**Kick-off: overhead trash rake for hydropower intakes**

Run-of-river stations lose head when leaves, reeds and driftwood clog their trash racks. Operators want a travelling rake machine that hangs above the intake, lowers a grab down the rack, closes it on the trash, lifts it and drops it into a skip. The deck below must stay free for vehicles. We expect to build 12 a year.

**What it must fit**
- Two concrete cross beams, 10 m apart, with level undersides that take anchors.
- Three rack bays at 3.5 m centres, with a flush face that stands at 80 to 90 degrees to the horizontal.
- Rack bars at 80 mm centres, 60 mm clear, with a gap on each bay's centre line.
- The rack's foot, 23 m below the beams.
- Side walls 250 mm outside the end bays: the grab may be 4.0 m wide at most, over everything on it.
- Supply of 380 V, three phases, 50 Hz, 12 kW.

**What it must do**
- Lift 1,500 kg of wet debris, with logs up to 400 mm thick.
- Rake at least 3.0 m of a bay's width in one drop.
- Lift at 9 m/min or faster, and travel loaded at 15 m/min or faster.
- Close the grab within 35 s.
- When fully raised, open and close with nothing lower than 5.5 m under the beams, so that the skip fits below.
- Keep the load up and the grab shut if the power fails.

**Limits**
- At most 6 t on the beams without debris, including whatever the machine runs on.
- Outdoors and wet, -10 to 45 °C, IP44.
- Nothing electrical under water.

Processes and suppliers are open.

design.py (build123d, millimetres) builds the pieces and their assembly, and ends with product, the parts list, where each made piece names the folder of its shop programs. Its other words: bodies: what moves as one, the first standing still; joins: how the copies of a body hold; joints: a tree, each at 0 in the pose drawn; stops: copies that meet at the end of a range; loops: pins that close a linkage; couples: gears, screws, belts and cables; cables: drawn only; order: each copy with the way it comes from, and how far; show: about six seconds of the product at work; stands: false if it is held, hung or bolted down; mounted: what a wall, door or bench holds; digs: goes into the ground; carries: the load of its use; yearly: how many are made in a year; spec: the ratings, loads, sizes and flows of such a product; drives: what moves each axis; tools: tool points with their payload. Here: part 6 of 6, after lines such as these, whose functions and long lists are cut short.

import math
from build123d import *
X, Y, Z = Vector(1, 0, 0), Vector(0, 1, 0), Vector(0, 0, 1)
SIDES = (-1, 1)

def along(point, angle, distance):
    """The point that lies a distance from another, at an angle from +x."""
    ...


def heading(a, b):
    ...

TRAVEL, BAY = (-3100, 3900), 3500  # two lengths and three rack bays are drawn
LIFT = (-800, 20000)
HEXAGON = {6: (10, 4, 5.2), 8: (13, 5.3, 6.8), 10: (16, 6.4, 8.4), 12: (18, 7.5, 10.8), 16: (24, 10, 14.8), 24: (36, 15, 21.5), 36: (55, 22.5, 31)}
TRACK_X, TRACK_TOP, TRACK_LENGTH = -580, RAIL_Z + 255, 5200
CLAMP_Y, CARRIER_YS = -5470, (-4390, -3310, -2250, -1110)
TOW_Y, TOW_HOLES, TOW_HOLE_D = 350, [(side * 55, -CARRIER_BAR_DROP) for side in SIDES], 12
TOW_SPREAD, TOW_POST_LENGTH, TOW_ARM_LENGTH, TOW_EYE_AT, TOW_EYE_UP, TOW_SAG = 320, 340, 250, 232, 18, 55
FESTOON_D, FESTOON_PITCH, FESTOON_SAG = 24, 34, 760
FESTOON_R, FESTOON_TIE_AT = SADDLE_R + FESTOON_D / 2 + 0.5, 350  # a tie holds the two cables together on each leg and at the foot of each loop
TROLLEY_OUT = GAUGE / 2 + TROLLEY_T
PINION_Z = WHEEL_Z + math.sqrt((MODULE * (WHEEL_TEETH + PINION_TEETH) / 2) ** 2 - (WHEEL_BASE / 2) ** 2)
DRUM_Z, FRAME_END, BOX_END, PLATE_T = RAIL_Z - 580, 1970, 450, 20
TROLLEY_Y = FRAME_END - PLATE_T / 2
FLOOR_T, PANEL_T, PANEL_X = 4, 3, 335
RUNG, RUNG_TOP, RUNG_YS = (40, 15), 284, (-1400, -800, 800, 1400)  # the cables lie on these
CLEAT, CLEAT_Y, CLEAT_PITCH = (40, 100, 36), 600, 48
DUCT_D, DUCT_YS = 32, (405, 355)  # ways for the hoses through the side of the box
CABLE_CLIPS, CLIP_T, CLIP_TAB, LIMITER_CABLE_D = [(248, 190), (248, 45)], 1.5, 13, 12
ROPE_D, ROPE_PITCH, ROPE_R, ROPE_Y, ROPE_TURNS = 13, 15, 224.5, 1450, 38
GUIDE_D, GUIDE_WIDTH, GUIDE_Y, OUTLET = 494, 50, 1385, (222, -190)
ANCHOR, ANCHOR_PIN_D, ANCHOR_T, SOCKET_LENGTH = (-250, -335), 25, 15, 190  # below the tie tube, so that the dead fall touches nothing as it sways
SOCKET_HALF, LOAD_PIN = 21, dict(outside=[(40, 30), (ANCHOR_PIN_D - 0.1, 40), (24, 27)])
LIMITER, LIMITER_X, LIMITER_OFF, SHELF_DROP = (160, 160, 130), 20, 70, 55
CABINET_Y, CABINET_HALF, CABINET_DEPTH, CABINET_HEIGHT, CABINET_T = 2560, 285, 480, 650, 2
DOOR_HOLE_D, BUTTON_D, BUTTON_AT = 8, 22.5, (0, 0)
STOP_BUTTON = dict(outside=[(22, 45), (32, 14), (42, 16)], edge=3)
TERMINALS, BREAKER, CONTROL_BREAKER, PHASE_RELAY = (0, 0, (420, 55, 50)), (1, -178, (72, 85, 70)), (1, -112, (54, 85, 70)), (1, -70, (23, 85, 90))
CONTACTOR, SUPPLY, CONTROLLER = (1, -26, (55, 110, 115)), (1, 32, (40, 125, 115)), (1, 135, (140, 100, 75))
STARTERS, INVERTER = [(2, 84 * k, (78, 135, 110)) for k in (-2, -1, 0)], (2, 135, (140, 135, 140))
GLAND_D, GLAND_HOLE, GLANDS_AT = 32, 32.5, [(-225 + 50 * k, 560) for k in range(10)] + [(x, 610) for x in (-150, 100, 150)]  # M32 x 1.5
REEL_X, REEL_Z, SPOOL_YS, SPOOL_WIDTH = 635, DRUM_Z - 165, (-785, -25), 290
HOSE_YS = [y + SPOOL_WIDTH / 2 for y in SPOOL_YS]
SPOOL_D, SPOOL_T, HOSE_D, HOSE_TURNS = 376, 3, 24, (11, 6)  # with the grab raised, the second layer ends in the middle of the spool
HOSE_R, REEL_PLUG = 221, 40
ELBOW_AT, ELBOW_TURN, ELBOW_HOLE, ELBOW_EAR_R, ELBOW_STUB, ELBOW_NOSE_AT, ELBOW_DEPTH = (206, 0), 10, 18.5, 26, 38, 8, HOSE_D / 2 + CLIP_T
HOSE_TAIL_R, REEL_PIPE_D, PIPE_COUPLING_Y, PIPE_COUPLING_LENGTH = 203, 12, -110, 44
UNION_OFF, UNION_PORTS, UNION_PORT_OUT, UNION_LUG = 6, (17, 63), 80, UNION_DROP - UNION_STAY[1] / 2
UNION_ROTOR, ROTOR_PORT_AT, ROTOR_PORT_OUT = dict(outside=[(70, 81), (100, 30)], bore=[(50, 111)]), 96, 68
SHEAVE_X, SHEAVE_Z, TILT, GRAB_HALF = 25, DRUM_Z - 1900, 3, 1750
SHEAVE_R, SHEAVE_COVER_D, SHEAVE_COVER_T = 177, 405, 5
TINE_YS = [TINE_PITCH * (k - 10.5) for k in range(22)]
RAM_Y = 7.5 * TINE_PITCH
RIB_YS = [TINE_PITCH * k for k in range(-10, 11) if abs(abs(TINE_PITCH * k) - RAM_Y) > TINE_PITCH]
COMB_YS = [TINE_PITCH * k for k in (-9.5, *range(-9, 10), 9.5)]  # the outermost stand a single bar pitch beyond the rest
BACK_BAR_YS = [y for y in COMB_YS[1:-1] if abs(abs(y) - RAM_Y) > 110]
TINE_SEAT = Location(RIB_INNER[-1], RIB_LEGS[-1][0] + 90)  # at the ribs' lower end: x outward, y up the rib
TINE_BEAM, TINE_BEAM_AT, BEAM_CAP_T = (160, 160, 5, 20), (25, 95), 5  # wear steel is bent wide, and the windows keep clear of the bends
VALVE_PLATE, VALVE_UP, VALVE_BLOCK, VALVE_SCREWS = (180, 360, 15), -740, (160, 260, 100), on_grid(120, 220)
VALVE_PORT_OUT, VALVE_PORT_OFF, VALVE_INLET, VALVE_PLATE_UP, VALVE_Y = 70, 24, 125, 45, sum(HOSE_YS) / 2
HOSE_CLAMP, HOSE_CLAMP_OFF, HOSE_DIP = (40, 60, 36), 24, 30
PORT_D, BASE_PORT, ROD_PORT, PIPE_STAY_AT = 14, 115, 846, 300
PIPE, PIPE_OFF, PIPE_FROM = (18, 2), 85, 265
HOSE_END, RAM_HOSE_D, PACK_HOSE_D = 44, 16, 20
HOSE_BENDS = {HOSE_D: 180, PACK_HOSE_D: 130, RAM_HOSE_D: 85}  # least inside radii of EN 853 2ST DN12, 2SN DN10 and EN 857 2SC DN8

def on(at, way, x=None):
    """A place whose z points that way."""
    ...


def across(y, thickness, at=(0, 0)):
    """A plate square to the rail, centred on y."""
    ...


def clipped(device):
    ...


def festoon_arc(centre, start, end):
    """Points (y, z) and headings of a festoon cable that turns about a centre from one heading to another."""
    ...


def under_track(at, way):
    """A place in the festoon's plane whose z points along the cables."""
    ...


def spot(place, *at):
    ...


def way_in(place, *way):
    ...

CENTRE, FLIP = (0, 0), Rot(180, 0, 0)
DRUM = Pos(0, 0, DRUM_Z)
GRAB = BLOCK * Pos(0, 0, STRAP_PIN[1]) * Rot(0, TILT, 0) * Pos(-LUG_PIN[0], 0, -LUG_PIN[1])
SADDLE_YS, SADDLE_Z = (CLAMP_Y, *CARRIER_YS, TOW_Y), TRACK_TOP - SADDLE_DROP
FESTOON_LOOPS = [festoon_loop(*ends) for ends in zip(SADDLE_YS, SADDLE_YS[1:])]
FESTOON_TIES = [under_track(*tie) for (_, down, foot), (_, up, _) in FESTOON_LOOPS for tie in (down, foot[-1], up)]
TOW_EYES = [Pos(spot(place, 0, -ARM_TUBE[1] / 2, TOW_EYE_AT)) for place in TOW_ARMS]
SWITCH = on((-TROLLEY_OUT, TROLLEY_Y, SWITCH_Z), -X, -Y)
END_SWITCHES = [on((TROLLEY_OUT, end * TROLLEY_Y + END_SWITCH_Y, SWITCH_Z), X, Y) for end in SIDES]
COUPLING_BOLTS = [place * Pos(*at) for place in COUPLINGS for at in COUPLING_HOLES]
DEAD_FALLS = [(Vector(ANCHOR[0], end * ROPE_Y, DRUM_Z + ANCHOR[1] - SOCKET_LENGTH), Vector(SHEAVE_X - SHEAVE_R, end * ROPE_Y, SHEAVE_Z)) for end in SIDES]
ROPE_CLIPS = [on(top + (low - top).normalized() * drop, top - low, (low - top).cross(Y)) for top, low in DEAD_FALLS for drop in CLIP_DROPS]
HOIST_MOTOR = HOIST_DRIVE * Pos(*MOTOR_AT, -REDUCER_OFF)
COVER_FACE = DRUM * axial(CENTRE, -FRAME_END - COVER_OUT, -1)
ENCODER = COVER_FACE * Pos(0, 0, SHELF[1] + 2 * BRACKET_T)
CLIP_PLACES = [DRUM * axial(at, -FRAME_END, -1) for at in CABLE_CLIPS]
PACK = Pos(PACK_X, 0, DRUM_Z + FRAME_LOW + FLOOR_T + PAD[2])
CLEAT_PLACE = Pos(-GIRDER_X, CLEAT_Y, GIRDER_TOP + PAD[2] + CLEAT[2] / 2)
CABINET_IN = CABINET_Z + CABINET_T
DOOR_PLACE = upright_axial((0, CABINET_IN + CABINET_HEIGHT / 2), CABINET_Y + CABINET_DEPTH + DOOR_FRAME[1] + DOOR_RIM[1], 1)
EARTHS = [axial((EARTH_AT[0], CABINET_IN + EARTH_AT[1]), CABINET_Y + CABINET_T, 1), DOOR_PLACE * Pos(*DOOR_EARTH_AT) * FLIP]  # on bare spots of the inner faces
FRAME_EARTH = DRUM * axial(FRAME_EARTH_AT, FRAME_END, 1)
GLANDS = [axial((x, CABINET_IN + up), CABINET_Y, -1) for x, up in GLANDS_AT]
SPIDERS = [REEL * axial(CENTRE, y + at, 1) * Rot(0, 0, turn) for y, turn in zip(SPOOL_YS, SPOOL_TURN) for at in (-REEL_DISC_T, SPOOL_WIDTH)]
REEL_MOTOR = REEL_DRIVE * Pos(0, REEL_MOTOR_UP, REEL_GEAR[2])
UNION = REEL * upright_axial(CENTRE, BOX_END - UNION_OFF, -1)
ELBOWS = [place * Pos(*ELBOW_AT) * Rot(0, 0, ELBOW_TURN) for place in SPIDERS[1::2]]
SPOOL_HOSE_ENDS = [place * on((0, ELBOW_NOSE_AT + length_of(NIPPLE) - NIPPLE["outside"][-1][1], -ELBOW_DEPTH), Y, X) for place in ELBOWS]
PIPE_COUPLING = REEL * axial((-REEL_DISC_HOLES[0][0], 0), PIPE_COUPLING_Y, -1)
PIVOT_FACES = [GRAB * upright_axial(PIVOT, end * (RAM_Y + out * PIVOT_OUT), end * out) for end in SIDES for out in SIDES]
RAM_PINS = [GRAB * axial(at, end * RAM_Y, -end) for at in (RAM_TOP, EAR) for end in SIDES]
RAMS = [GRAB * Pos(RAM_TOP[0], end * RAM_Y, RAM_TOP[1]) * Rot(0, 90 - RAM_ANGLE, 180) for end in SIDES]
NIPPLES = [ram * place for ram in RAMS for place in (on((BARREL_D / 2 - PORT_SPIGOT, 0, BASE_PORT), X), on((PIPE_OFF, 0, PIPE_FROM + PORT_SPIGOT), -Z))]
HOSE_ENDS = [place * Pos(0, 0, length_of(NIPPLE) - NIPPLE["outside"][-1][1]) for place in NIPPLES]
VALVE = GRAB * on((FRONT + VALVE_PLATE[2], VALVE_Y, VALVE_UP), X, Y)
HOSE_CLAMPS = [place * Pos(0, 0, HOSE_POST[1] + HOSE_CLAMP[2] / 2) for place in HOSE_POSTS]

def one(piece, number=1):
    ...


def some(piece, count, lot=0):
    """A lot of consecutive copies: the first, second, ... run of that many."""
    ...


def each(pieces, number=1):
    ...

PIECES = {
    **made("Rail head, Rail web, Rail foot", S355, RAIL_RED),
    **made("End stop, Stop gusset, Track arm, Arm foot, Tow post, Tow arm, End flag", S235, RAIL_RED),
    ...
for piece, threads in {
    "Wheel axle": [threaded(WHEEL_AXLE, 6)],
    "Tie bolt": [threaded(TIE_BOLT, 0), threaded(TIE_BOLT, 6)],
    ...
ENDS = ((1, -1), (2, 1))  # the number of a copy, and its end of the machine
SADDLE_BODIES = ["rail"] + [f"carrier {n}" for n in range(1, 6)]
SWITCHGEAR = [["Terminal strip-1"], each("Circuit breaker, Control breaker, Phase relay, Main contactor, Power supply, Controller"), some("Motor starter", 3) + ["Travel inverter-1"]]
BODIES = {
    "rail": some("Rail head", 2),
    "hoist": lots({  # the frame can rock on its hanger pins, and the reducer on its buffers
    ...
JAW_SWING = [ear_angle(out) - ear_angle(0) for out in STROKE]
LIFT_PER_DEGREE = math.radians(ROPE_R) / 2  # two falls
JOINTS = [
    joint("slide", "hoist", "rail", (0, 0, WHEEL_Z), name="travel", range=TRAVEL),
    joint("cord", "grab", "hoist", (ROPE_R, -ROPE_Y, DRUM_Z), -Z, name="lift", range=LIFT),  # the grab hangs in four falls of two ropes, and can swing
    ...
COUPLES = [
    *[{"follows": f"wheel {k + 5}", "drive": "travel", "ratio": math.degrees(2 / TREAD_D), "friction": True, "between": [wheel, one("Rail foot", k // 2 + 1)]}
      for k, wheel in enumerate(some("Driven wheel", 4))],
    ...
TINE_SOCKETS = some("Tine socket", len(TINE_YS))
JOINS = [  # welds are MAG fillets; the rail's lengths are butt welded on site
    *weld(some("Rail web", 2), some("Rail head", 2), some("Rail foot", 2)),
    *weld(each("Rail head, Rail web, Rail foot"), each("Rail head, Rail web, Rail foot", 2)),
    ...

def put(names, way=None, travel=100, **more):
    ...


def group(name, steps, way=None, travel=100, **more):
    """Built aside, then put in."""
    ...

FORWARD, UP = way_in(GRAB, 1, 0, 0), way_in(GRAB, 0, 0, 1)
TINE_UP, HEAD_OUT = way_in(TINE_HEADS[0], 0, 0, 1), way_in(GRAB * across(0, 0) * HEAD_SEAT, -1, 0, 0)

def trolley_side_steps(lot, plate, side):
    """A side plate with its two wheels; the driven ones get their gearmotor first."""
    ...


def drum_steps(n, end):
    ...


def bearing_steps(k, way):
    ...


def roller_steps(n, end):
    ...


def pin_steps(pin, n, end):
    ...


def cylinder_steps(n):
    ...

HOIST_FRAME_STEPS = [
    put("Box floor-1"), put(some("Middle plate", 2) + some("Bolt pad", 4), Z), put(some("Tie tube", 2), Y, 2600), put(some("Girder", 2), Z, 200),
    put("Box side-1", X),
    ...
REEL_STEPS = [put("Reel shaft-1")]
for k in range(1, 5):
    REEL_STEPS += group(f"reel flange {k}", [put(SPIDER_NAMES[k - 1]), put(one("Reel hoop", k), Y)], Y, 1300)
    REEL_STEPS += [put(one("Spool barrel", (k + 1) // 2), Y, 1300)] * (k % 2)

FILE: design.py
REEL_STEPS += [put("Reel drive stub-1", -Y), put("Reel tail stub-1", Y), put("Reel key-1", X), put(each("Rotary union, Rotary union spindle"), Y, 250), put("Union screw-1", Z),
               *[put(one(piece, n), path=[*ways, way_in(SPIDERS[2 * n - 1], *out) * 300]) for n, _ in ENDS for piece, *ways, out in (
                   ("Spool elbow", Y * -50, (1, 0)), ("Elbow nut", Y * 40, (1, 0)), ("Spool hose end", way_in(SPOOL_HOSE_ENDS[n - 1], 0, 0, 20), Y * -30, (1, 0)),
                   ("Hose clip", Y * -30, (0, 1)), ("Hose clip bolt", Y * -30, (0, 1)), ("Hose clip nut", Y * 30, (0, 1)))],
               put("Pipe coupling-1", -X), put(some("Wound hose", 2), in_place="wound")]
CABINET_STEPS = [
    put("Cabinet floor-1"), put("Cabinet shell-1", Z), put(some("Mounting bar", 2), Y, 600), put("Cabinet roof-1", Z), put("Door frame-1", Y),
    put(some("Cable gland", len(GLANDS)), -Y), put(some("Gland nut", len(GLANDS)), path=[Y * 60, Z * -40, Y * 540]),
    *[step for n, devices in enumerate(SWITCHGEAR, 1) for step in group(f"switchgear {n}", [put(one("DIN rail", n)), put(devices, X, 500)], Y, 600)],
    put("Earth stud-1", -Y), put(some("DIN rail screw", 6) + ["Earth nut-1"], Y, 600),
]
HOIST_STEPS = [
    *group("hoist frame", HOIST_FRAME_STEPS),
    *[step for n, end in ENDS for step in (
        *bearing_steps(n + 1, Y * end), put(one("Bearing cap", n + 1), Z, 500), put(some("Cap bolt", 6, n - 1), path=[Y * -60 * end, Z * 500]))],
    put("Power pack-1", Z, 800), put(some("Pack bolt", 4), Z, 700), put(some("Grommet", 2), X), put("Box hatch-1", -X), put(some("Hatch bolt", 4), -X),
    *[step for n, end in ENDS for step in (
        *drum_steps(n, end), *roller_steps(n, end),
        put(one("Wedge socket", n), -Z, 70), put(one("Load pin", n), Y * end, 80), put(one("Load pin nut", n), Y * -end, 30),
        put(one("Shaft key", n + 2), path=[X * 20, Y * -30 * end, Z * 500]), put(one("Coupling", n), path=[Y * -140 * end, Z * 500]), put(one("Coupling screw", n), X))],
    *group("line shaft", [put("Line shaft-1"), put(some("Shaft key", 2), X), put("Coupling hub-1", -Y), put("Coupling hub-2", Y)], Z, 500),
    *[put([one(piece, k) for k, place in enumerate(COUPLING_BOLTS, 1) if place.position.X * side > 0 and place.position.Y * end > 0], path=[Y * off * end, X * aside * side, Z * 500])
      for piece, off, aside in (("Coupling bolt", -51, 40), ("Coupling nut", 20, 48)) for end in SIDES for side in SIDES],
    *bearing_steps(1, -Y), *bearing_steps(4, Y),
    *group("near end", [put("End plate-1"), put("Hanger boss-1", Y)], -Y),
    *group("far end", [put("Reducer plate-1"), put(["Hanger boss-2", "Torque bracket-1"] + some("Bearer", 2), Y), put(some("Bolt pad", 11)[7:], Z)], Y, 400),
    put(some("Frame nut", 4) + ["Bearing cap-1"], -Y), put("Bearing cover-1", -Y), put(some("Frame nut", 4, 1) + ["Bearing cap-4"], Y, 360),
    put(some("Cover bolt", 6), -Y), put(some("Cap bolt", 6, 2) + ["Earth stud-3"], Y), put("Drive key-1", X),
    put(each("Hoist reducer, Reducer output, Reducer third shaft, Reducer second shaft, Hoist motor stator, Hoist motor rotor, Hoist brake, Hoist motor cowl"), path=[Y * 300, X * -800]),
    put("Reducer bolt-1", Y, 150), put(some("Torque buffer", 2), X), put("Torque washer-1", Z), put("Torque bolt-1", Z, 200),
    *group("motor hood", [put("Motor hood-1"), put("Motor hood gable-1", -Y), put(some("Hood angle", 2), X)], Z, 300), put(some("Hood bolt", 2), Z),
    put("Limiter coupling-1", -Y), put("Limiter coupling screw-1", Z),
    *group("limiter", [put("Limiter shelf-1"), put("Limiter foot-1", Y), put("Encoder tongue-1", -Y), put(each("Height limiter, Limiter shaft"), Z, 150),
                       put(some("Limiter bolt", 2), -Z), put("Depth encoder-1", -Y), put(some("Encoder screw", 2), -Y)], -Y),
    put(some("Bracket bolt", 2), -Y, 25), put("Limiter coupling screw-2", Z), put(some("Cable clip", 2), -Y), put(some("Clip screw", 2), -Y),
    *group("hose reel", REEL_STEPS, X, 700),
    put(each("Reel bearing housing, Reel bearing inner ring"), Y, 200), put(some("Reel bearing bolt", 4), Y), put("Reel bearing screw-1", -X, 60),
    put(each("Reel reducer, Reel reducer output, Reel motor, Reel motor cowl"), -Y, 600), put(some("Mount bolt", 4), -X, 40),
    put("Union bolt-1", -Z),
    *group("reel hood", [put("Reel hood gable-1"), put("Hood strap-1", Y), put("Reel hood-1", Y)], Z, 200), put(some("Strap bolt", 2), Z),
    put(["Box lid-1", "Cable cleat-1"] + some("Tow eye bolt", 2), Z), put(some("Lid bolt", 4) + ["Cleat bolt-1"], Z), put(some("Tow nut", 2), -Z),
    *group("cabinet", CABINET_STEPS, Z), put(some("Cabinet bolt", 4), Z),
    *group("door", [put("Cabinet door-1"), put("Door rim-1", -Y), put("Door gasket-1", -Y), put(["Emergency stop button-1", "Earth stud-2"], Y),
                    put(["Stop button nut-1", "Earth nut-2"], -Y)], Y), put(some("Door screw", 12), Y),
    *[step for n, end in ENDS for step in (
        *group(f"hanger {n}", [put(one("Crosshead", n)), put(one("Hanger", 2 * n - 1), -Y), put(one("Hanger", 2 * n), Y)], Z, 250),
        put(one("Hanger pin", n), Y * end, 160), put(one("Hanger grease nipple", n), Y * end), put(one("Hanger washer", n), Y * -end), put(one("Hanger nut", n), Y * -end),
        *trolley_side_steps(n - 1, one("Idle plate", n), -1), put(some("Tie bolt", 2, n - 1), X, 150), *trolley_side_steps(n + 1, one("Drive plate", n), 1))],
    *[put(some(piece, 6, n - 1), X * side) for n, side in ENDS for piece in ("Gauge spacer", "Tie nut", "Tie lock nut")],
    put("Travel switch-1", -X), put(some("Switch screw", 2), -X), put(some("End switch", 2), X), put(some("Switch screw", 6)[2:], X),
]
GRAB_FRAME_STEPS = [
    put("Cross beam-1"), put(some("Upright", 2), UP), put("Top beam-1", UP),
    *[step for k, face in enumerate(PIVOT_FACES, 1) for step in group(f"pivot bracket {k}", [put(one("Pivot bracket", k)), put(one("Pivot boss", k), way_in(face, 0, 0, 1))], FORWARD)],
    put(some("Back bar", len(BACK_BAR_YS)), -FORWARD), *[put(one("Inner side plate", n), Y * end) for n, end in ENDS],
    put("Ballast bar-1", -FORWARD), put(some("Comb tooth", len(COMB_YS)), -UP),
    put(some("Cylinder lug", 4) + some("Hose post", 2) + ["Valve plate-1"], FORWARD), put(some("Cylinder lug rib", 8), FORWARD, 200),
    put(some("Lifting lug", 2), UP), put(some("Lifting lug rib", 4), FORWARD), put(some("Lug boss", 2), Y),
    *[step for n, end in ENDS for step in (
        put(one("Toe shoe", n + 2), Y * -end, 50), put(some("Inner boss", 2, n - 1), Y * end), put(one("Column flange", n), FORWARD),
        put(one("Outer side plate", n), Y * end), put(some("Axle boss", 2, n - 1) + [one("Toe shoe", n)], Y * end), put(one("Toe rod", n), Y * end, 250),
        put(one("Column cap", n), UP))],
]
JAW_STEPS = [
    *group("jaw weldment", [
        put("Tine beam-1"), put("Tine beam-2", -TINE_UP), *[put(one("Jaw arm", 2 * n - 1), Y * end, 600) for n, end in ENDS], put(TINE_SOCKETS[3:-3], -TINE_UP, 250),
        put(some("Socket cap", len(TINE_YS))[3:-3], TINE_UP), *[put(one("Jaw arm", 2 * n), Y * end, 600) for n, end in ENDS],
        put(TINE_SOCKETS[:3] + TINE_SOCKETS[-3:], -TINE_UP, 250), put(some("Socket cap", 3) + some("Socket cap", len(TINE_YS))[-3:], TINE_UP),
        put(some("Jaw rib", len(RIB_YS)), TINE_UP), *[put(name, Y * end) for n, end in ENDS for name in each("Beam cap, Jaw cheek", n)],
        put(some("Jaw tube", 2), Y, 3500), *[put(some("Jaw tube cap", 4)[n - 1::2], Y * end) for n, end in ENDS], put(some("End head bar", 2) + ["Middle head bar-1"], HEAD_OUT), put(some("Jaw gusset", 4), HEAD_OUT, 200),
        put(some("Jaw hub", 2), Y, 150)]),
    *[put(some(piece, 4)[n - 1::2], Y * end) for n, end in ENDS for piece in ("Jaw bush", "Pivot shim")], put(some("Hub grease nipple", 2), UP),
    put(some("Tine", len(TINE_YS)), -TINE_UP, 250), put(some("Tine bolt", len(TINE_YS)), TINE_UP, 40),
]
GRAB_STEPS = [
    *group("grab frame", GRAB_FRAME_STEPS), put(some("Eye bush", 2), Y), put(some("Pin sleeve", 2), Y),
    *[step for k in range(1, 5) for step in group(f"guide wheel {k}", [
        put(one("Guide wheel hub", k)), put(one("Guide wheel web", k), Y), put(one("Guide wheel rim", k), Y),
        put(one("Guide bush", 2 * k - 1), -Y), put(one("Guide bush", 2 * k), Y)], -FORWARD, 400)],
    *group("jaw", JAW_STEPS, FORWARD, 400),
    put(["Valve block-1"] + some("Hose clamp", 2), FORWARD), put(some("Valve bolt", 4) + some("Hose clamp bolt", 2), FORWARD),
    *[step for n, end in ENDS for step in (
        put(some("Guide axle", 2, n - 1) + some("Side pad", 2, n - 1) + [one("Pivot pin", n)], Y * end, 260),
        put(some("Pad sleeve", 4, n - 1) + some("Axle grease nipple", 2, n - 1), Y * end), put(some("Pad washer", 4, n - 1), Y * end),
        put(one("Keeper plate", 2 * n - 1), -UP, 30), put([one("Keeper plate", 2 * n), one("Keeper plate", n + 4)], UP, 30),
        put(some("Keeper bolt", 4, n - 1) + some("Keeper bolt", 2, n + 3) + some("Pad screw", 4, n - 1), Y * end),
        *cylinder_steps(n), *pin_steps(one("Cylinder pin", n), n + 4, end), *pin_steps(one("Cylinder pin", n + 2), n + 6, end),
        *group(f"sheave block {n}", [
            *group(f"block half {2 * n - 1}", [put(name, Y) for name in each("Block strap, Sheave cover, Rope guard", 2 * n - 1)]),
            put(each("Sheave, Sheave inner ring", n), Y), put(some("Strap spacer", 2, n - 1), Y),
            *group(f"block half {2 * n}", [put(name, -Y) for name in each("Block strap, Sheave cover, Rope guard", 2 * n)], Y),
            put(some("Spacer bolt", 2, n - 1), Y * end, 120), put(some("Spacer nut", 2, n - 1), Y * -end), *pin_steps(one("Block pin", n), n, end)], UP, 200),
        *pin_steps(one("Block pin", n + 2), n + 2, end))],
]
ORDER = [
    *[step for n, _ in ENDS for step in group(f"rail length {n}", [put(name, -Z) for name in each("Rail head, Rail web, Rail foot", n)], Y)],
    put(some("Anchor wing", 4), -Z, 500), *[put(some("Wing rib", 2, n - 1) + some("Wing rib", 2, n + 1), X * side, 700) for n, side in ENDS], put(some("End flag", 2), X, 300),
    put(some("Arm foot", 7), -X, 300), put(some("Track arm", 7), -X, 300), put("Festoon track-1", -Z), put("Festoon track-2", -Z),
    put(some("Festoon carrier", 4), -Y, 4800), put("Festoon clamp-1", -Y, 400), put("Towed carrier-1", Y, 4800),
    *group("hoist", HOIST_STEPS, Y, 10000),
    *[step for k, side in enumerate(SIDES * 2) for step in group(f"end stop {k + 1}", [put(one("End stop", k + 1)), put(some("Stop gusset", 2, k), X * side, 200)], X * side)],
    put(some("Stop bolt", 4), X, 250), put(some("Stop nut", 4), -X, 250),
    *[step for n, end in ENDS for step in (put(some("Buffer", 2, n - 1), Y * -end), put(some("Buffer nut", 2, n - 1), Y * end))],
    *group("grab", GRAB_STEPS, X, 1000),
    put(some("Rope clip", 4), -X),  # after the ropes are reeved; each weldment is painted before anything is fitted to it, which the order leaves out
]


def route(body, d, corners, radius=None):
    """The points of a cable along straight runs, with bends of that radius, or of a little over three diameters."""
    ways = [(b - a).normalized() for a, b in zip(corners, corners[1:])]
    points = [[body, corners[0], ways[0]]]
    for corner, come, leave in zip(corners[1:], ways, ways[1:]):
        back = (radius or 3.2 * d) * math.tan(math.radians(come.get_angle(leave) / 2))
        points += [[body, corner - come * back, come], [body, corner + leave * back, leave]]
    return points + [[body, corners[-1], ways[-1]]]


def hose_route(body, d, corners):
    return route(body, d, corners, HOSE_BENDS[d] + d / 2)


def to_elbow(body, d, corners):
    """A hose whose last bend is its fitting's steel elbow."""
    return hose_route(body, d, corners[:-1])[:-1] + route(body, d, corners[-3:])[1:]


def spots(place, *points):
    return [spot(place, *point) for point in points]


def cable(d, through, finish="black rubber"):
    return {"d": d, "finish": finish, "through": through}


def laid(d, corners, body="hoist"):
    return cable(d, route(body, d, corners))


def earth_wire(corners):
    return cable(6, route("hoist", 6, corners), "green and yellow plastic")


def from_cabinet(gland, d, lane, to_y):
    """From the terminal strip through a gland, over the reducer and along the rungs."""
    x, up, lies = GLANDS_AT[gland][0], CABINET_IN + GLANDS_AT[gland][1] - DRUM_Z, RUNG_TOP + d / 2 + 0.5
    start, turn = spots(clipped(TERMINALS), (-0.85 * x, 0, TERMINALS[2][2]), (-0.85 * x, 0, 135))
    return [start, turn] + spots(DRUM, (x, turn.Y, up), (x, CABINET_Y - 80, up), (lane, FRAME_END + 130, lies), (lane, to_y, lies))


def festoon(side, gland, lane):
    """Over the saddles, then off the last one and round into the cleat at the same radius; behind the cleat it lies still."""
    x, y, up = TRACK_X + side * FESTOON_PITCH / 2, CLEAT_Y - side * CLEAT_PITCH / 2, CLEAT_PLACE.position.Z
    towed = (TOW_Y, SADDLE_Z)
    slope = heading(towed, (y, up)) - math.degrees(math.asin(FESTOON_R / math.dist(towed, (y, up))))
    rising = [festoon_arc((CLAMP_Y, SADDLE_Z), 90, 0)] + [[*foot[1:], tie, *onto] for _, (foot, tie, onto) in FESTOON_LOOPS]
    falling = [[*off, tie, *foot] for (off, tie, foot), _ in FESTOON_LOOPS] + [festoon_arc(towed, 0, slope)]
    places = [(body, under_track(*point)) for body, rise, fall in zip(SADDLE_BODIES, rising, falling) for point in rise + fall[1:]]
    points = [[body, spot(place, x - TRACK_X, 0), way_in(place, 0, 0, 1)] for body, place in places]
    turn = under_track((y, up), slope) * on((x - TRACK_X, 0, 0), Y, Z)
    points += [["hoist", spot(turn, *at), way_in(turn, *along(CENTRE, way, 1))] for at, way in festoon_arc((-FESTOON_R, FESTOON_R), 0, 90)]
    corners = [Vector(at) for at in ((x, y, up), (lane, y, up), (lane, CLEAT_Y + 170, up))]
    return cable(FESTOON_D, points + route("hoist", FESTOON_D, corners + from_cabinet(gland, FESTOON_D, lane, CLEAT_Y + 330)[::-1])[1:])

def festoon_tie(k, place):
    turns = [place * Pos(side * FESTOON_PITCH / 2, 0) * Rot(0, 0, angle) for side, angle in ((1, -90), (1, 0), (1, 90), (-1, 90), (-1, 180), (-1, 270), (1, 270))]
    return cable(4, [[SADDLE_BODIES[(k + 1) // 3], spot(turn, FESTOON_D / 2 + 2, 0), way_in(turn, 0, 1, 0)] for turn in turns], "white plastic")


def tow_chain(eye, hole):
    """Drawn as a cord, without its shackles"""
    start, end = spot(eye, 0, 0, TOW_EYE_UP), Vector(TRACK_X, TOW_Y + hole[0], TRACK_TOP + hole[1])
    run, dip = end - start, Z * (4 * TOW_SAG)
    return cable(6, [["hoist", start, (run - dip).normalized()], ["hoist", (start + end) / 2 - Z * TOW_SAG, run.normalized()],
                     ["carrier 5", end, (run + dip).normalized()]], "zinc steel")


def rope(n, end):
    """Two falls: from the drum through the guide, round the sheave and up to the wedge socket."""
    y, (socket, back) = end * ROPE_Y, DEAD_FALLS[n - 1]
    drum, sheave = Vector(ROPE_R, y, DRUM_Z), Vector(SHEAVE_X + SHEAVE_R, y, SHEAVE_Z)
    down, up = (sheave - drum).normalized(), (socket - back).normalized()
    return cable(ROPE_D, [
        ["hoist", drum, down], [f"rope guide {n}", spot(DRUM, OUTLET[0], y, OUTLET[1]), down],
        ["grab", sheave, down], ["grab", (SHEAVE_X, y, SHEAVE_Z - SHEAVE_R), -X], ["grab", back, up],
        *[["hoist", ROPE_CLIPS[2 * n - k].position, up] for k in (1, 2)], ["hoist", socket, up]], "steel")


def load_pin_cable(end, gland, lane):
    """Under the girder, down between drum and tie tube, and into the pin's head."""
    head = end * (ROPE_Y + SOCKET_HALF + LOAD_PIN["outside"][0][1])
    down, x = head + end * 60, ANCHOR[0]
    return laid(8, from_cabinet(gland, 8, lane, down) + spots(DRUM, (lane, down, 150), (x, down, 70), (x, down, ANCHOR[1]), (x, head, ANCHOR[1])))


def to_travel_motor(end):
    """Up behind the trolley and into the motor's terminal box."""
    y, x = end * TROLLEY_Y, TROLLEY_OUT + 50
    return [Vector(x, y + 270, PINION_Z), Vector(x, y + 125, PINION_Z), Vector(TROLLEY_OUT + 210, y + 125, PINION_Z)]


def to_end_switch(place):
    """Along the drive plate, between its tie nuts and axle nuts, and up into the switch."""
    return spots(place, (480, -105, 8), (80, -105, 8), (0, -105, 20), (0, 0, 20))


def panel_wire(k, d, first, second):
    """From the lower terminals of one device to the upper ones of another, in front of the switchgear."""
    ends = [spots(clipped(device), (shift, up * 0.38 * device[2][1], 0.7 * device[2][2]), (shift, up * 0.38 * device[2][1], 165 + 8 * k))
            for (device, shift), up in ((first, -1), (second, -1 if second[0] is TERMINALS else 1))]
    return laid(d, ends[0] + ends[1][::-1])


def pack_hose(duct, port, y, lane):
    start, end = spot(UNION, -UNION_PORT_OUT, 0, port), spot(PACK, 185, y, 110)
    corners = [start, start - X * 50, Vector(PANEL_X + 50, duct, REEL_Z), Vector(lane, duct, REEL_Z), Vector(lane, y, end.Z), end]
    return cable(PACK_HOSE_D, to_elbow("hoist", PACK_HOSE_D, corners))


def reel_pipes():
    """From the union to the spools' elbows; the near spool's passes through the far one's discs, and is coupled between the two."""
    near, far = [spot(elbow, 0, 0, ELBOW_STUB) for elbow in ELBOWS]
    ports = spots(UNION, *[(side * ROTOR_PORT_OUT, 0, ROTOR_PORT_AT) for side in SIDES])
    into, out = spots(PIPE_COUPLING, (0, 0, 0), (0, 0, PIPE_COUPLING_LENGTH))
    runs = [ports[0], Vector(into.X, ports[0].Y, into.Z), into], [out, out - Y * 90, near + Y * 60, near], [ports[1], Vector(far.X, ports[1].Y, far.Z), far]
    return [cable(REEL_PIPE_D, route("reel", REEL_PIPE_D, run), "zinc steel") for run in runs]


def hose_tail(spider, fitting):
    """From the elbow round the barrel, through the clip and into the first turn."""
    turns = [(spider * Rot(0, 0, angle), depth) for angle, depth in ((55, ELBOW_DEPTH), (90, ELBOW_DEPTH), (130, ELBOW_DEPTH), (170, ELBOW_DEPTH + 6))]
    return cable(HOSE_D, [["reel", spot(fitting, 0, 0, HOSE_END), way_in(fitting, 0, 0, 1)],
                          *[["reel", spot(place, HOSE_TAIL_R, 0, -depth), way_in(place, 0, 1, 0)] for place, depth in turns]])


def reeled_hose(side, y, clamp):
    """From the middle of its spool down through its clamp, and in a wide bow to the valve block."""
    top, held = Vector(REEL_X + HOSE_R + HOSE_D, y, REEL_Z - 60), spot(clamp, 0, HOSE_CLAMP_OFF)
    out = (held - VALVE.position).dot(FORWARD)
    points = to_elbow("grab", HOSE_D, [top, held + UP * 50] + spots(VALVE, (y - VALVE_Y, -HOSE_DIP, out), *[(side * VALVE_PORT_OFF, 0, at) for at in (out, VALVE_INLET)]))
    return cable(HOSE_D, [["hoist", *points[0][1:]]] + points[1:])


def cylinder_hose(n, end, side):
    """To the base port (-1) or the pipe of the rod side (1), with a loop for the barrel's swing."""
    fitting = HOSE_ENDS[2 * n - 2 + (side > 0)]
    arch = [(PIPE_OFF, end * 150, 100)] if side > 0 else [(200, end * 100, 260), (70, end * 170, 260), (-40, end * 260, 150)]
    loop = spots(fitting, (0, 0, HOSE_END), (0, 0, HOSE_END + 100)) + spots(RAMS[n - 1], *arch)
    along_beam = spots(VALVE, *[(end * y, -side * VALVE_PORT_OFF, VALVE_PORT_OUT) for y in (RAM_Y - 520 - end * VALVE_Y, VALVE_BLOCK[0] / 2 + 20)])
    return cable(RAM_HOSE_D, hose_route(f"barrel {n}", RAM_HOSE_D, loop) + route("grab", RAM_HOSE_D, along_beam))


HOIST_BOX, REEL_BOX, PACK_BOX = [spot(place, *at) - DRUM.position for place, at in ((HOIST_MOTOR, (0, 235, 190)), (REEL_MOTOR, (-130, 0, 110)), (PACK, (-20, -190, 245)))]
LIMITER_Y = COVER_FACE.position.Y - LIMITER_OFF - LIMITER[2] / 2
CLIPPED = spot(CLIP_PLACES[0], -LIMITER_CABLE_D / 2 - CLIP_TAB, 0, LIMITER_CABLE_D / 2 + CLIP_T)
PANEL_WIRES = [
    (7, (TERMINALS, -195), (BREAKER, 0)), (7, (BREAKER, 20), (CONTACTOR, 10)), (7, (BREAKER, -20), (CONTROL_BREAKER, 0)),
    (4, (CONTROL_BREAKER, 15), (PHASE_RELAY, 0)), (4, (CONTROL_BREAKER, -15), (SUPPLY, 0)),
    (4, (SUPPLY, 0), (CONTROLLER, -50)), (6, (TERMINALS, 195), (CONTROLLER, 30)),
    (4, (SUPPLY, 14), (TERMINALS, 45)), (4, (TERMINALS, 25), (PHASE_RELAY, 7)),  # 24 V out to the stop chain, and back
    (4, (PHASE_RELAY, 0), (CONTACTOR, -15)), (4, (CONTACTOR, 17), (SUPPLY, -14)), (4, (CONTACTOR, 24), (CONTROLLER, -30)),  # the coil, its 0 V, the mirror contact
    *[wire for k, starter in enumerate(STARTERS + [INVERTER], -2) for wire in (
        (7, (CONTACTOR, 9 * k), (starter, -15)), (4, (CONTROLLER, 20 * k), (starter, 15)), (7, (starter, 0), (TERMINALS, 70 * k)))],
]
# Supply rails
#   380 V, three phases, 30 A: from the shore through the first festoon cable (4 x 10 mm2), the 40 A breaker and the main contactor
#   24 V, 5 A: from the power supply behind the 4 A control breaker, for the controller, all coils, the valve and the sensors
# Loads and inputs, with the gland that their cable passes
#   hoist motor (17 A) and its brake: starter 1, gland 1, 7 x 4 mm2
#   pump motor (5 A): starter 2; 4/3 valve and pressure switch: controller; gland 6, 10 x 1.5 mm2
#   travel motors (2.4 A each) and their brakes: the inverter, whose ramps of 0.3 m/s2 stay within the wheels' grip and end at creep speed;
#     their encoders: controller; glands 8 and 10, 7 x 1.5 mm2 with three screened pairs
#   reel motor (3 A) and its brake: starter 3, gland 9, 7 x 1.5 mm2
#   load pins (overload, slack rope): 4-20 mA inputs, glands 2 and 3
#   height limiter and depth encoder: controller, gland 7
#   travel switch, which senses each track arm and so corrects the count of the travel encoders: controller, gland 11
#   end switches, which give the home and, at the inverter's limit inputs, bar travel toward their end of the rail: glands 12 and 13
#   shore desk and its stop button: second festoon cable (12 x 1.5 mm2), gland 5
# Each starter's trips are set to its motor. Cabinet, door and hoist frame have their own earth studs, and each motor an earth core.
# Ties on the rungs, lugs, and the slack of the door's two wires are not drawn
# Stop chain, in series and past the controller: 24 V, terminal strip, door button, shore button, the limiter's last upper contact,
# terminal strip, phase relay, main contactor's coil, 0 V.
CABLES = [
    *[rope(n, end) for n, end in ENDS],
    festoon(-1, 3, -190), festoon(1, 4, -155), *[festoon_tie(*tie) for tie in enumerate(FESTOON_TIES)],
    *[tow_chain(*ends) for ends in zip(TOW_EYES, TOW_HOLES)],
    laid(18, from_cabinet(0, 18, 0, 0)[:4] + spots(DRUM, (HOIST_BOX.X, FRAME_END + 130, 345), (HOIST_BOX.X, HOIST_BOX.Y, 345), HOIST_BOX)),
    load_pin_cable(1, 1, -238), load_pin_cable(-1, 2, -222),
    laid(16, from_cabinet(5, 16, PACK_BOX.X, PACK_BOX.Y) + spots(DRUM, PACK_BOX)),
    laid(LIMITER_CABLE_D, from_cabinet(6, LIMITER_CABLE_D, 150, -1600) + spots(
        DRUM, (CLIPPED.X, -1850, 412), (CLIPPED.X, CLIPPED.Y, 412), (CLIPPED.X, CLIPPED.Y, -60), (110, -2005, -260), (83, LIMITER_Y, -200), (83, LIMITER_Y, -SHELF_DROP))),
    laid(6, spots(COVER_FACE, (65, 0, LIMITER_OFF + LIMITER[2])) + spots(ENCODER, (65, 0, 38), (19.5, 0, 38))),
    laid(16, from_cabinet(7, 16, 180, -1650) + to_travel_motor(-1)),
    laid(14, from_cabinet(8, 14, 215, -1150) + spots(DRUM, (215, -1300, 345), (372, -1450, 345), (372, REEL_BOX.Y, REEL_BOX.Z), REEL_BOX)),
    laid(16, from_cabinet(9, 16, 0, 0)[:4] + spots(DRUM, (200, TROLLEY_Y + 310, 310)) + to_travel_motor(1)),
    laid(6, from_cabinet(10, 6, 0, 0)[:4] + spots(SWITCH, (-330, -80, 20), (0, -80, 20), (0, 0, 20))),
    laid(6, from_cabinet(11, 6, 125, -1600) + to_end_switch(END_SWITCHES[0])), laid(6, from_cabinet(12, 6, 0, 0)[:4] + to_end_switch(END_SWITCHES[1])),
    *[panel_wire(k, *wire) for k, wire in enumerate(PANEL_WIRES)],
    laid(5, spots(DOOR_PLACE, (*BUTTON_AT, CABINET_T - STOP_BUTTON["outside"][0][1]), (*BUTTON_AT, -90)) + spots(clipped(TERMINALS), (35, -21, 370), (35, -21, 35))),
    earth_wire(spots(clipped(TERMINALS), (-205, 21, 35), (-205, 21, 90)) + spots(EARTHS[0], (0, 0, 105), (0, 0, 12 - CABINET_T))),
    earth_wire(spots(clipped(TERMINALS), (-105, -21, 35), (-105, -21, 370)) + spots(EARTHS[1], (0, 0, 70), (0, 0, 12 - CABINET_T))),
    earth_wire(spots(EARTHS[0], (0, 0, -CABINET_T - HEXAGON[6][1]), (0, 0, -60)) + spots(FRAME_EARTH, (0, 0, 480), (0, 0, HEXAGON[6][1]))),
    *[pack_hose(*way) for way in zip(DUCT_YS, UNION_PORTS, (-15, -45), (155, 185))],
    *reel_pipes(), *[hose_tail(*way) for way in zip(SPIDERS[1::2], SPOOL_HOSE_ENDS)],
    *[reeled_hose(*way) for way in zip(SIDES, HOSE_YS, HOSE_CLAMPS)],
    *[cylinder_hose(n, end, side) for n, end in ENDS for side in SIDES],
]


def lowered(depth):
    """The reel keeps pace with the drums."""
    return {"drums": depth / LIFT_PER_DEGREE, "reel": math.degrees(depth / HOSE_R)}


product = {
    "name": "Monorail trash rack cleaner with hydraulic grab",
    "yearly": 12,
    "pieces": PIECES,
    "bodies": BODIES,
    "joins": JOINS,
    "joints": JOINTS,
    "loops": [{"between": [f"rod {n}", "jaw"], "at": place.position, "axis": Y} for n, place in enumerate(RAM_PINS[2:], 1)],
    "stops": [{"joint": "jaw", "at": at, "between": each(pair)} for at, pair in zip(JAW_SWING, ("Piston rod, Cylinder base", "Piston, Cylinder head"))],
    "couples": COUPLES,
    "drives": [  # the two travel motors work together, and so do the two cylinders
        *[{"joint": "travel", "by": each("Travel gearmotor, Travel gearmotor shaft", n), "rated": 2150, "peak": 4000, "speed": 330, "brake": True} for n, _ in ENDS],
        {"joint": "drums", "by": ["Hoist motor stator-1", "Hoist motor rotor-1"], "rated": 4400, "peak": 8800, "speed": 91, "brake": True},
        *[{"joint": f"cylinder {n}", "by": each("Cylinder barrel, Piston", n), "rated": 18300, "peak": 37400, "speed": 24, "brake": True} for n, _ in ENDS],  # pull and push at 12 MPa; the brake is the pair of check valves
        {"joint": "reel", "by": ["Reel reducer-1", "Reel reducer output-1"], "rated": 215, "peak": 215, "speed": 60, "brake": True},
    ],
    "tools": [{"on": "Tine beam-1", "at": (GRAB * across(0, 0) * TINE_SEAT * Pos(*TINE_BEAM_AT) * Pos(-TINE_BEAM[0] / 2, 0)).position, "payload_kg": 1500}],
    "carries": [{"on": some("Tine beam", 2), "newtons": 14700}],
    "cables": CABLES,
    "order": ORDER,
    "show": [{"move": {"jaw": math.floor(JAW_SWING[1])}, "seconds": 1.2}, {"move": lowered(LIFT[0]), "seconds": 1}, {"move": {"travel": BAY}, "seconds": 1.5},
             {"move": {"jaw": 0}, "seconds": 1}, {"move": {"travel": 0}, "seconds": 1.3}, {"move": lowered(0), "seconds": 1}],
    "digs": [copy for body, copies in BODIES.items() if body.startswith(("grab", "jaw", "block", "sheave", "guide wheel", "barrel", "rod")) for copy in copies],
    "stands": False,
    "mounted": some("Anchor wing", 4),
    "spec": {
        "grams": 4500000,
        "volts": 380, "watts": 12000, "ip": 44, "use": "outdoor, wet", "celsius": [-10, 45],
        "loads": [{"in": barrel, "bar": 120} for barrel in some("Cylinder barrel", 2)],
        "flows": [{"of": "oil", "bar": 120, "bore": 6, "in": spot(nipple, 0, 0, 25), "out": spot(RAMS[k // 2], 25, 0, (BASE_PORT, ROD_PORT)[k % 2])} for k, nipple in enumerate(NIPPLES)],
    },
}
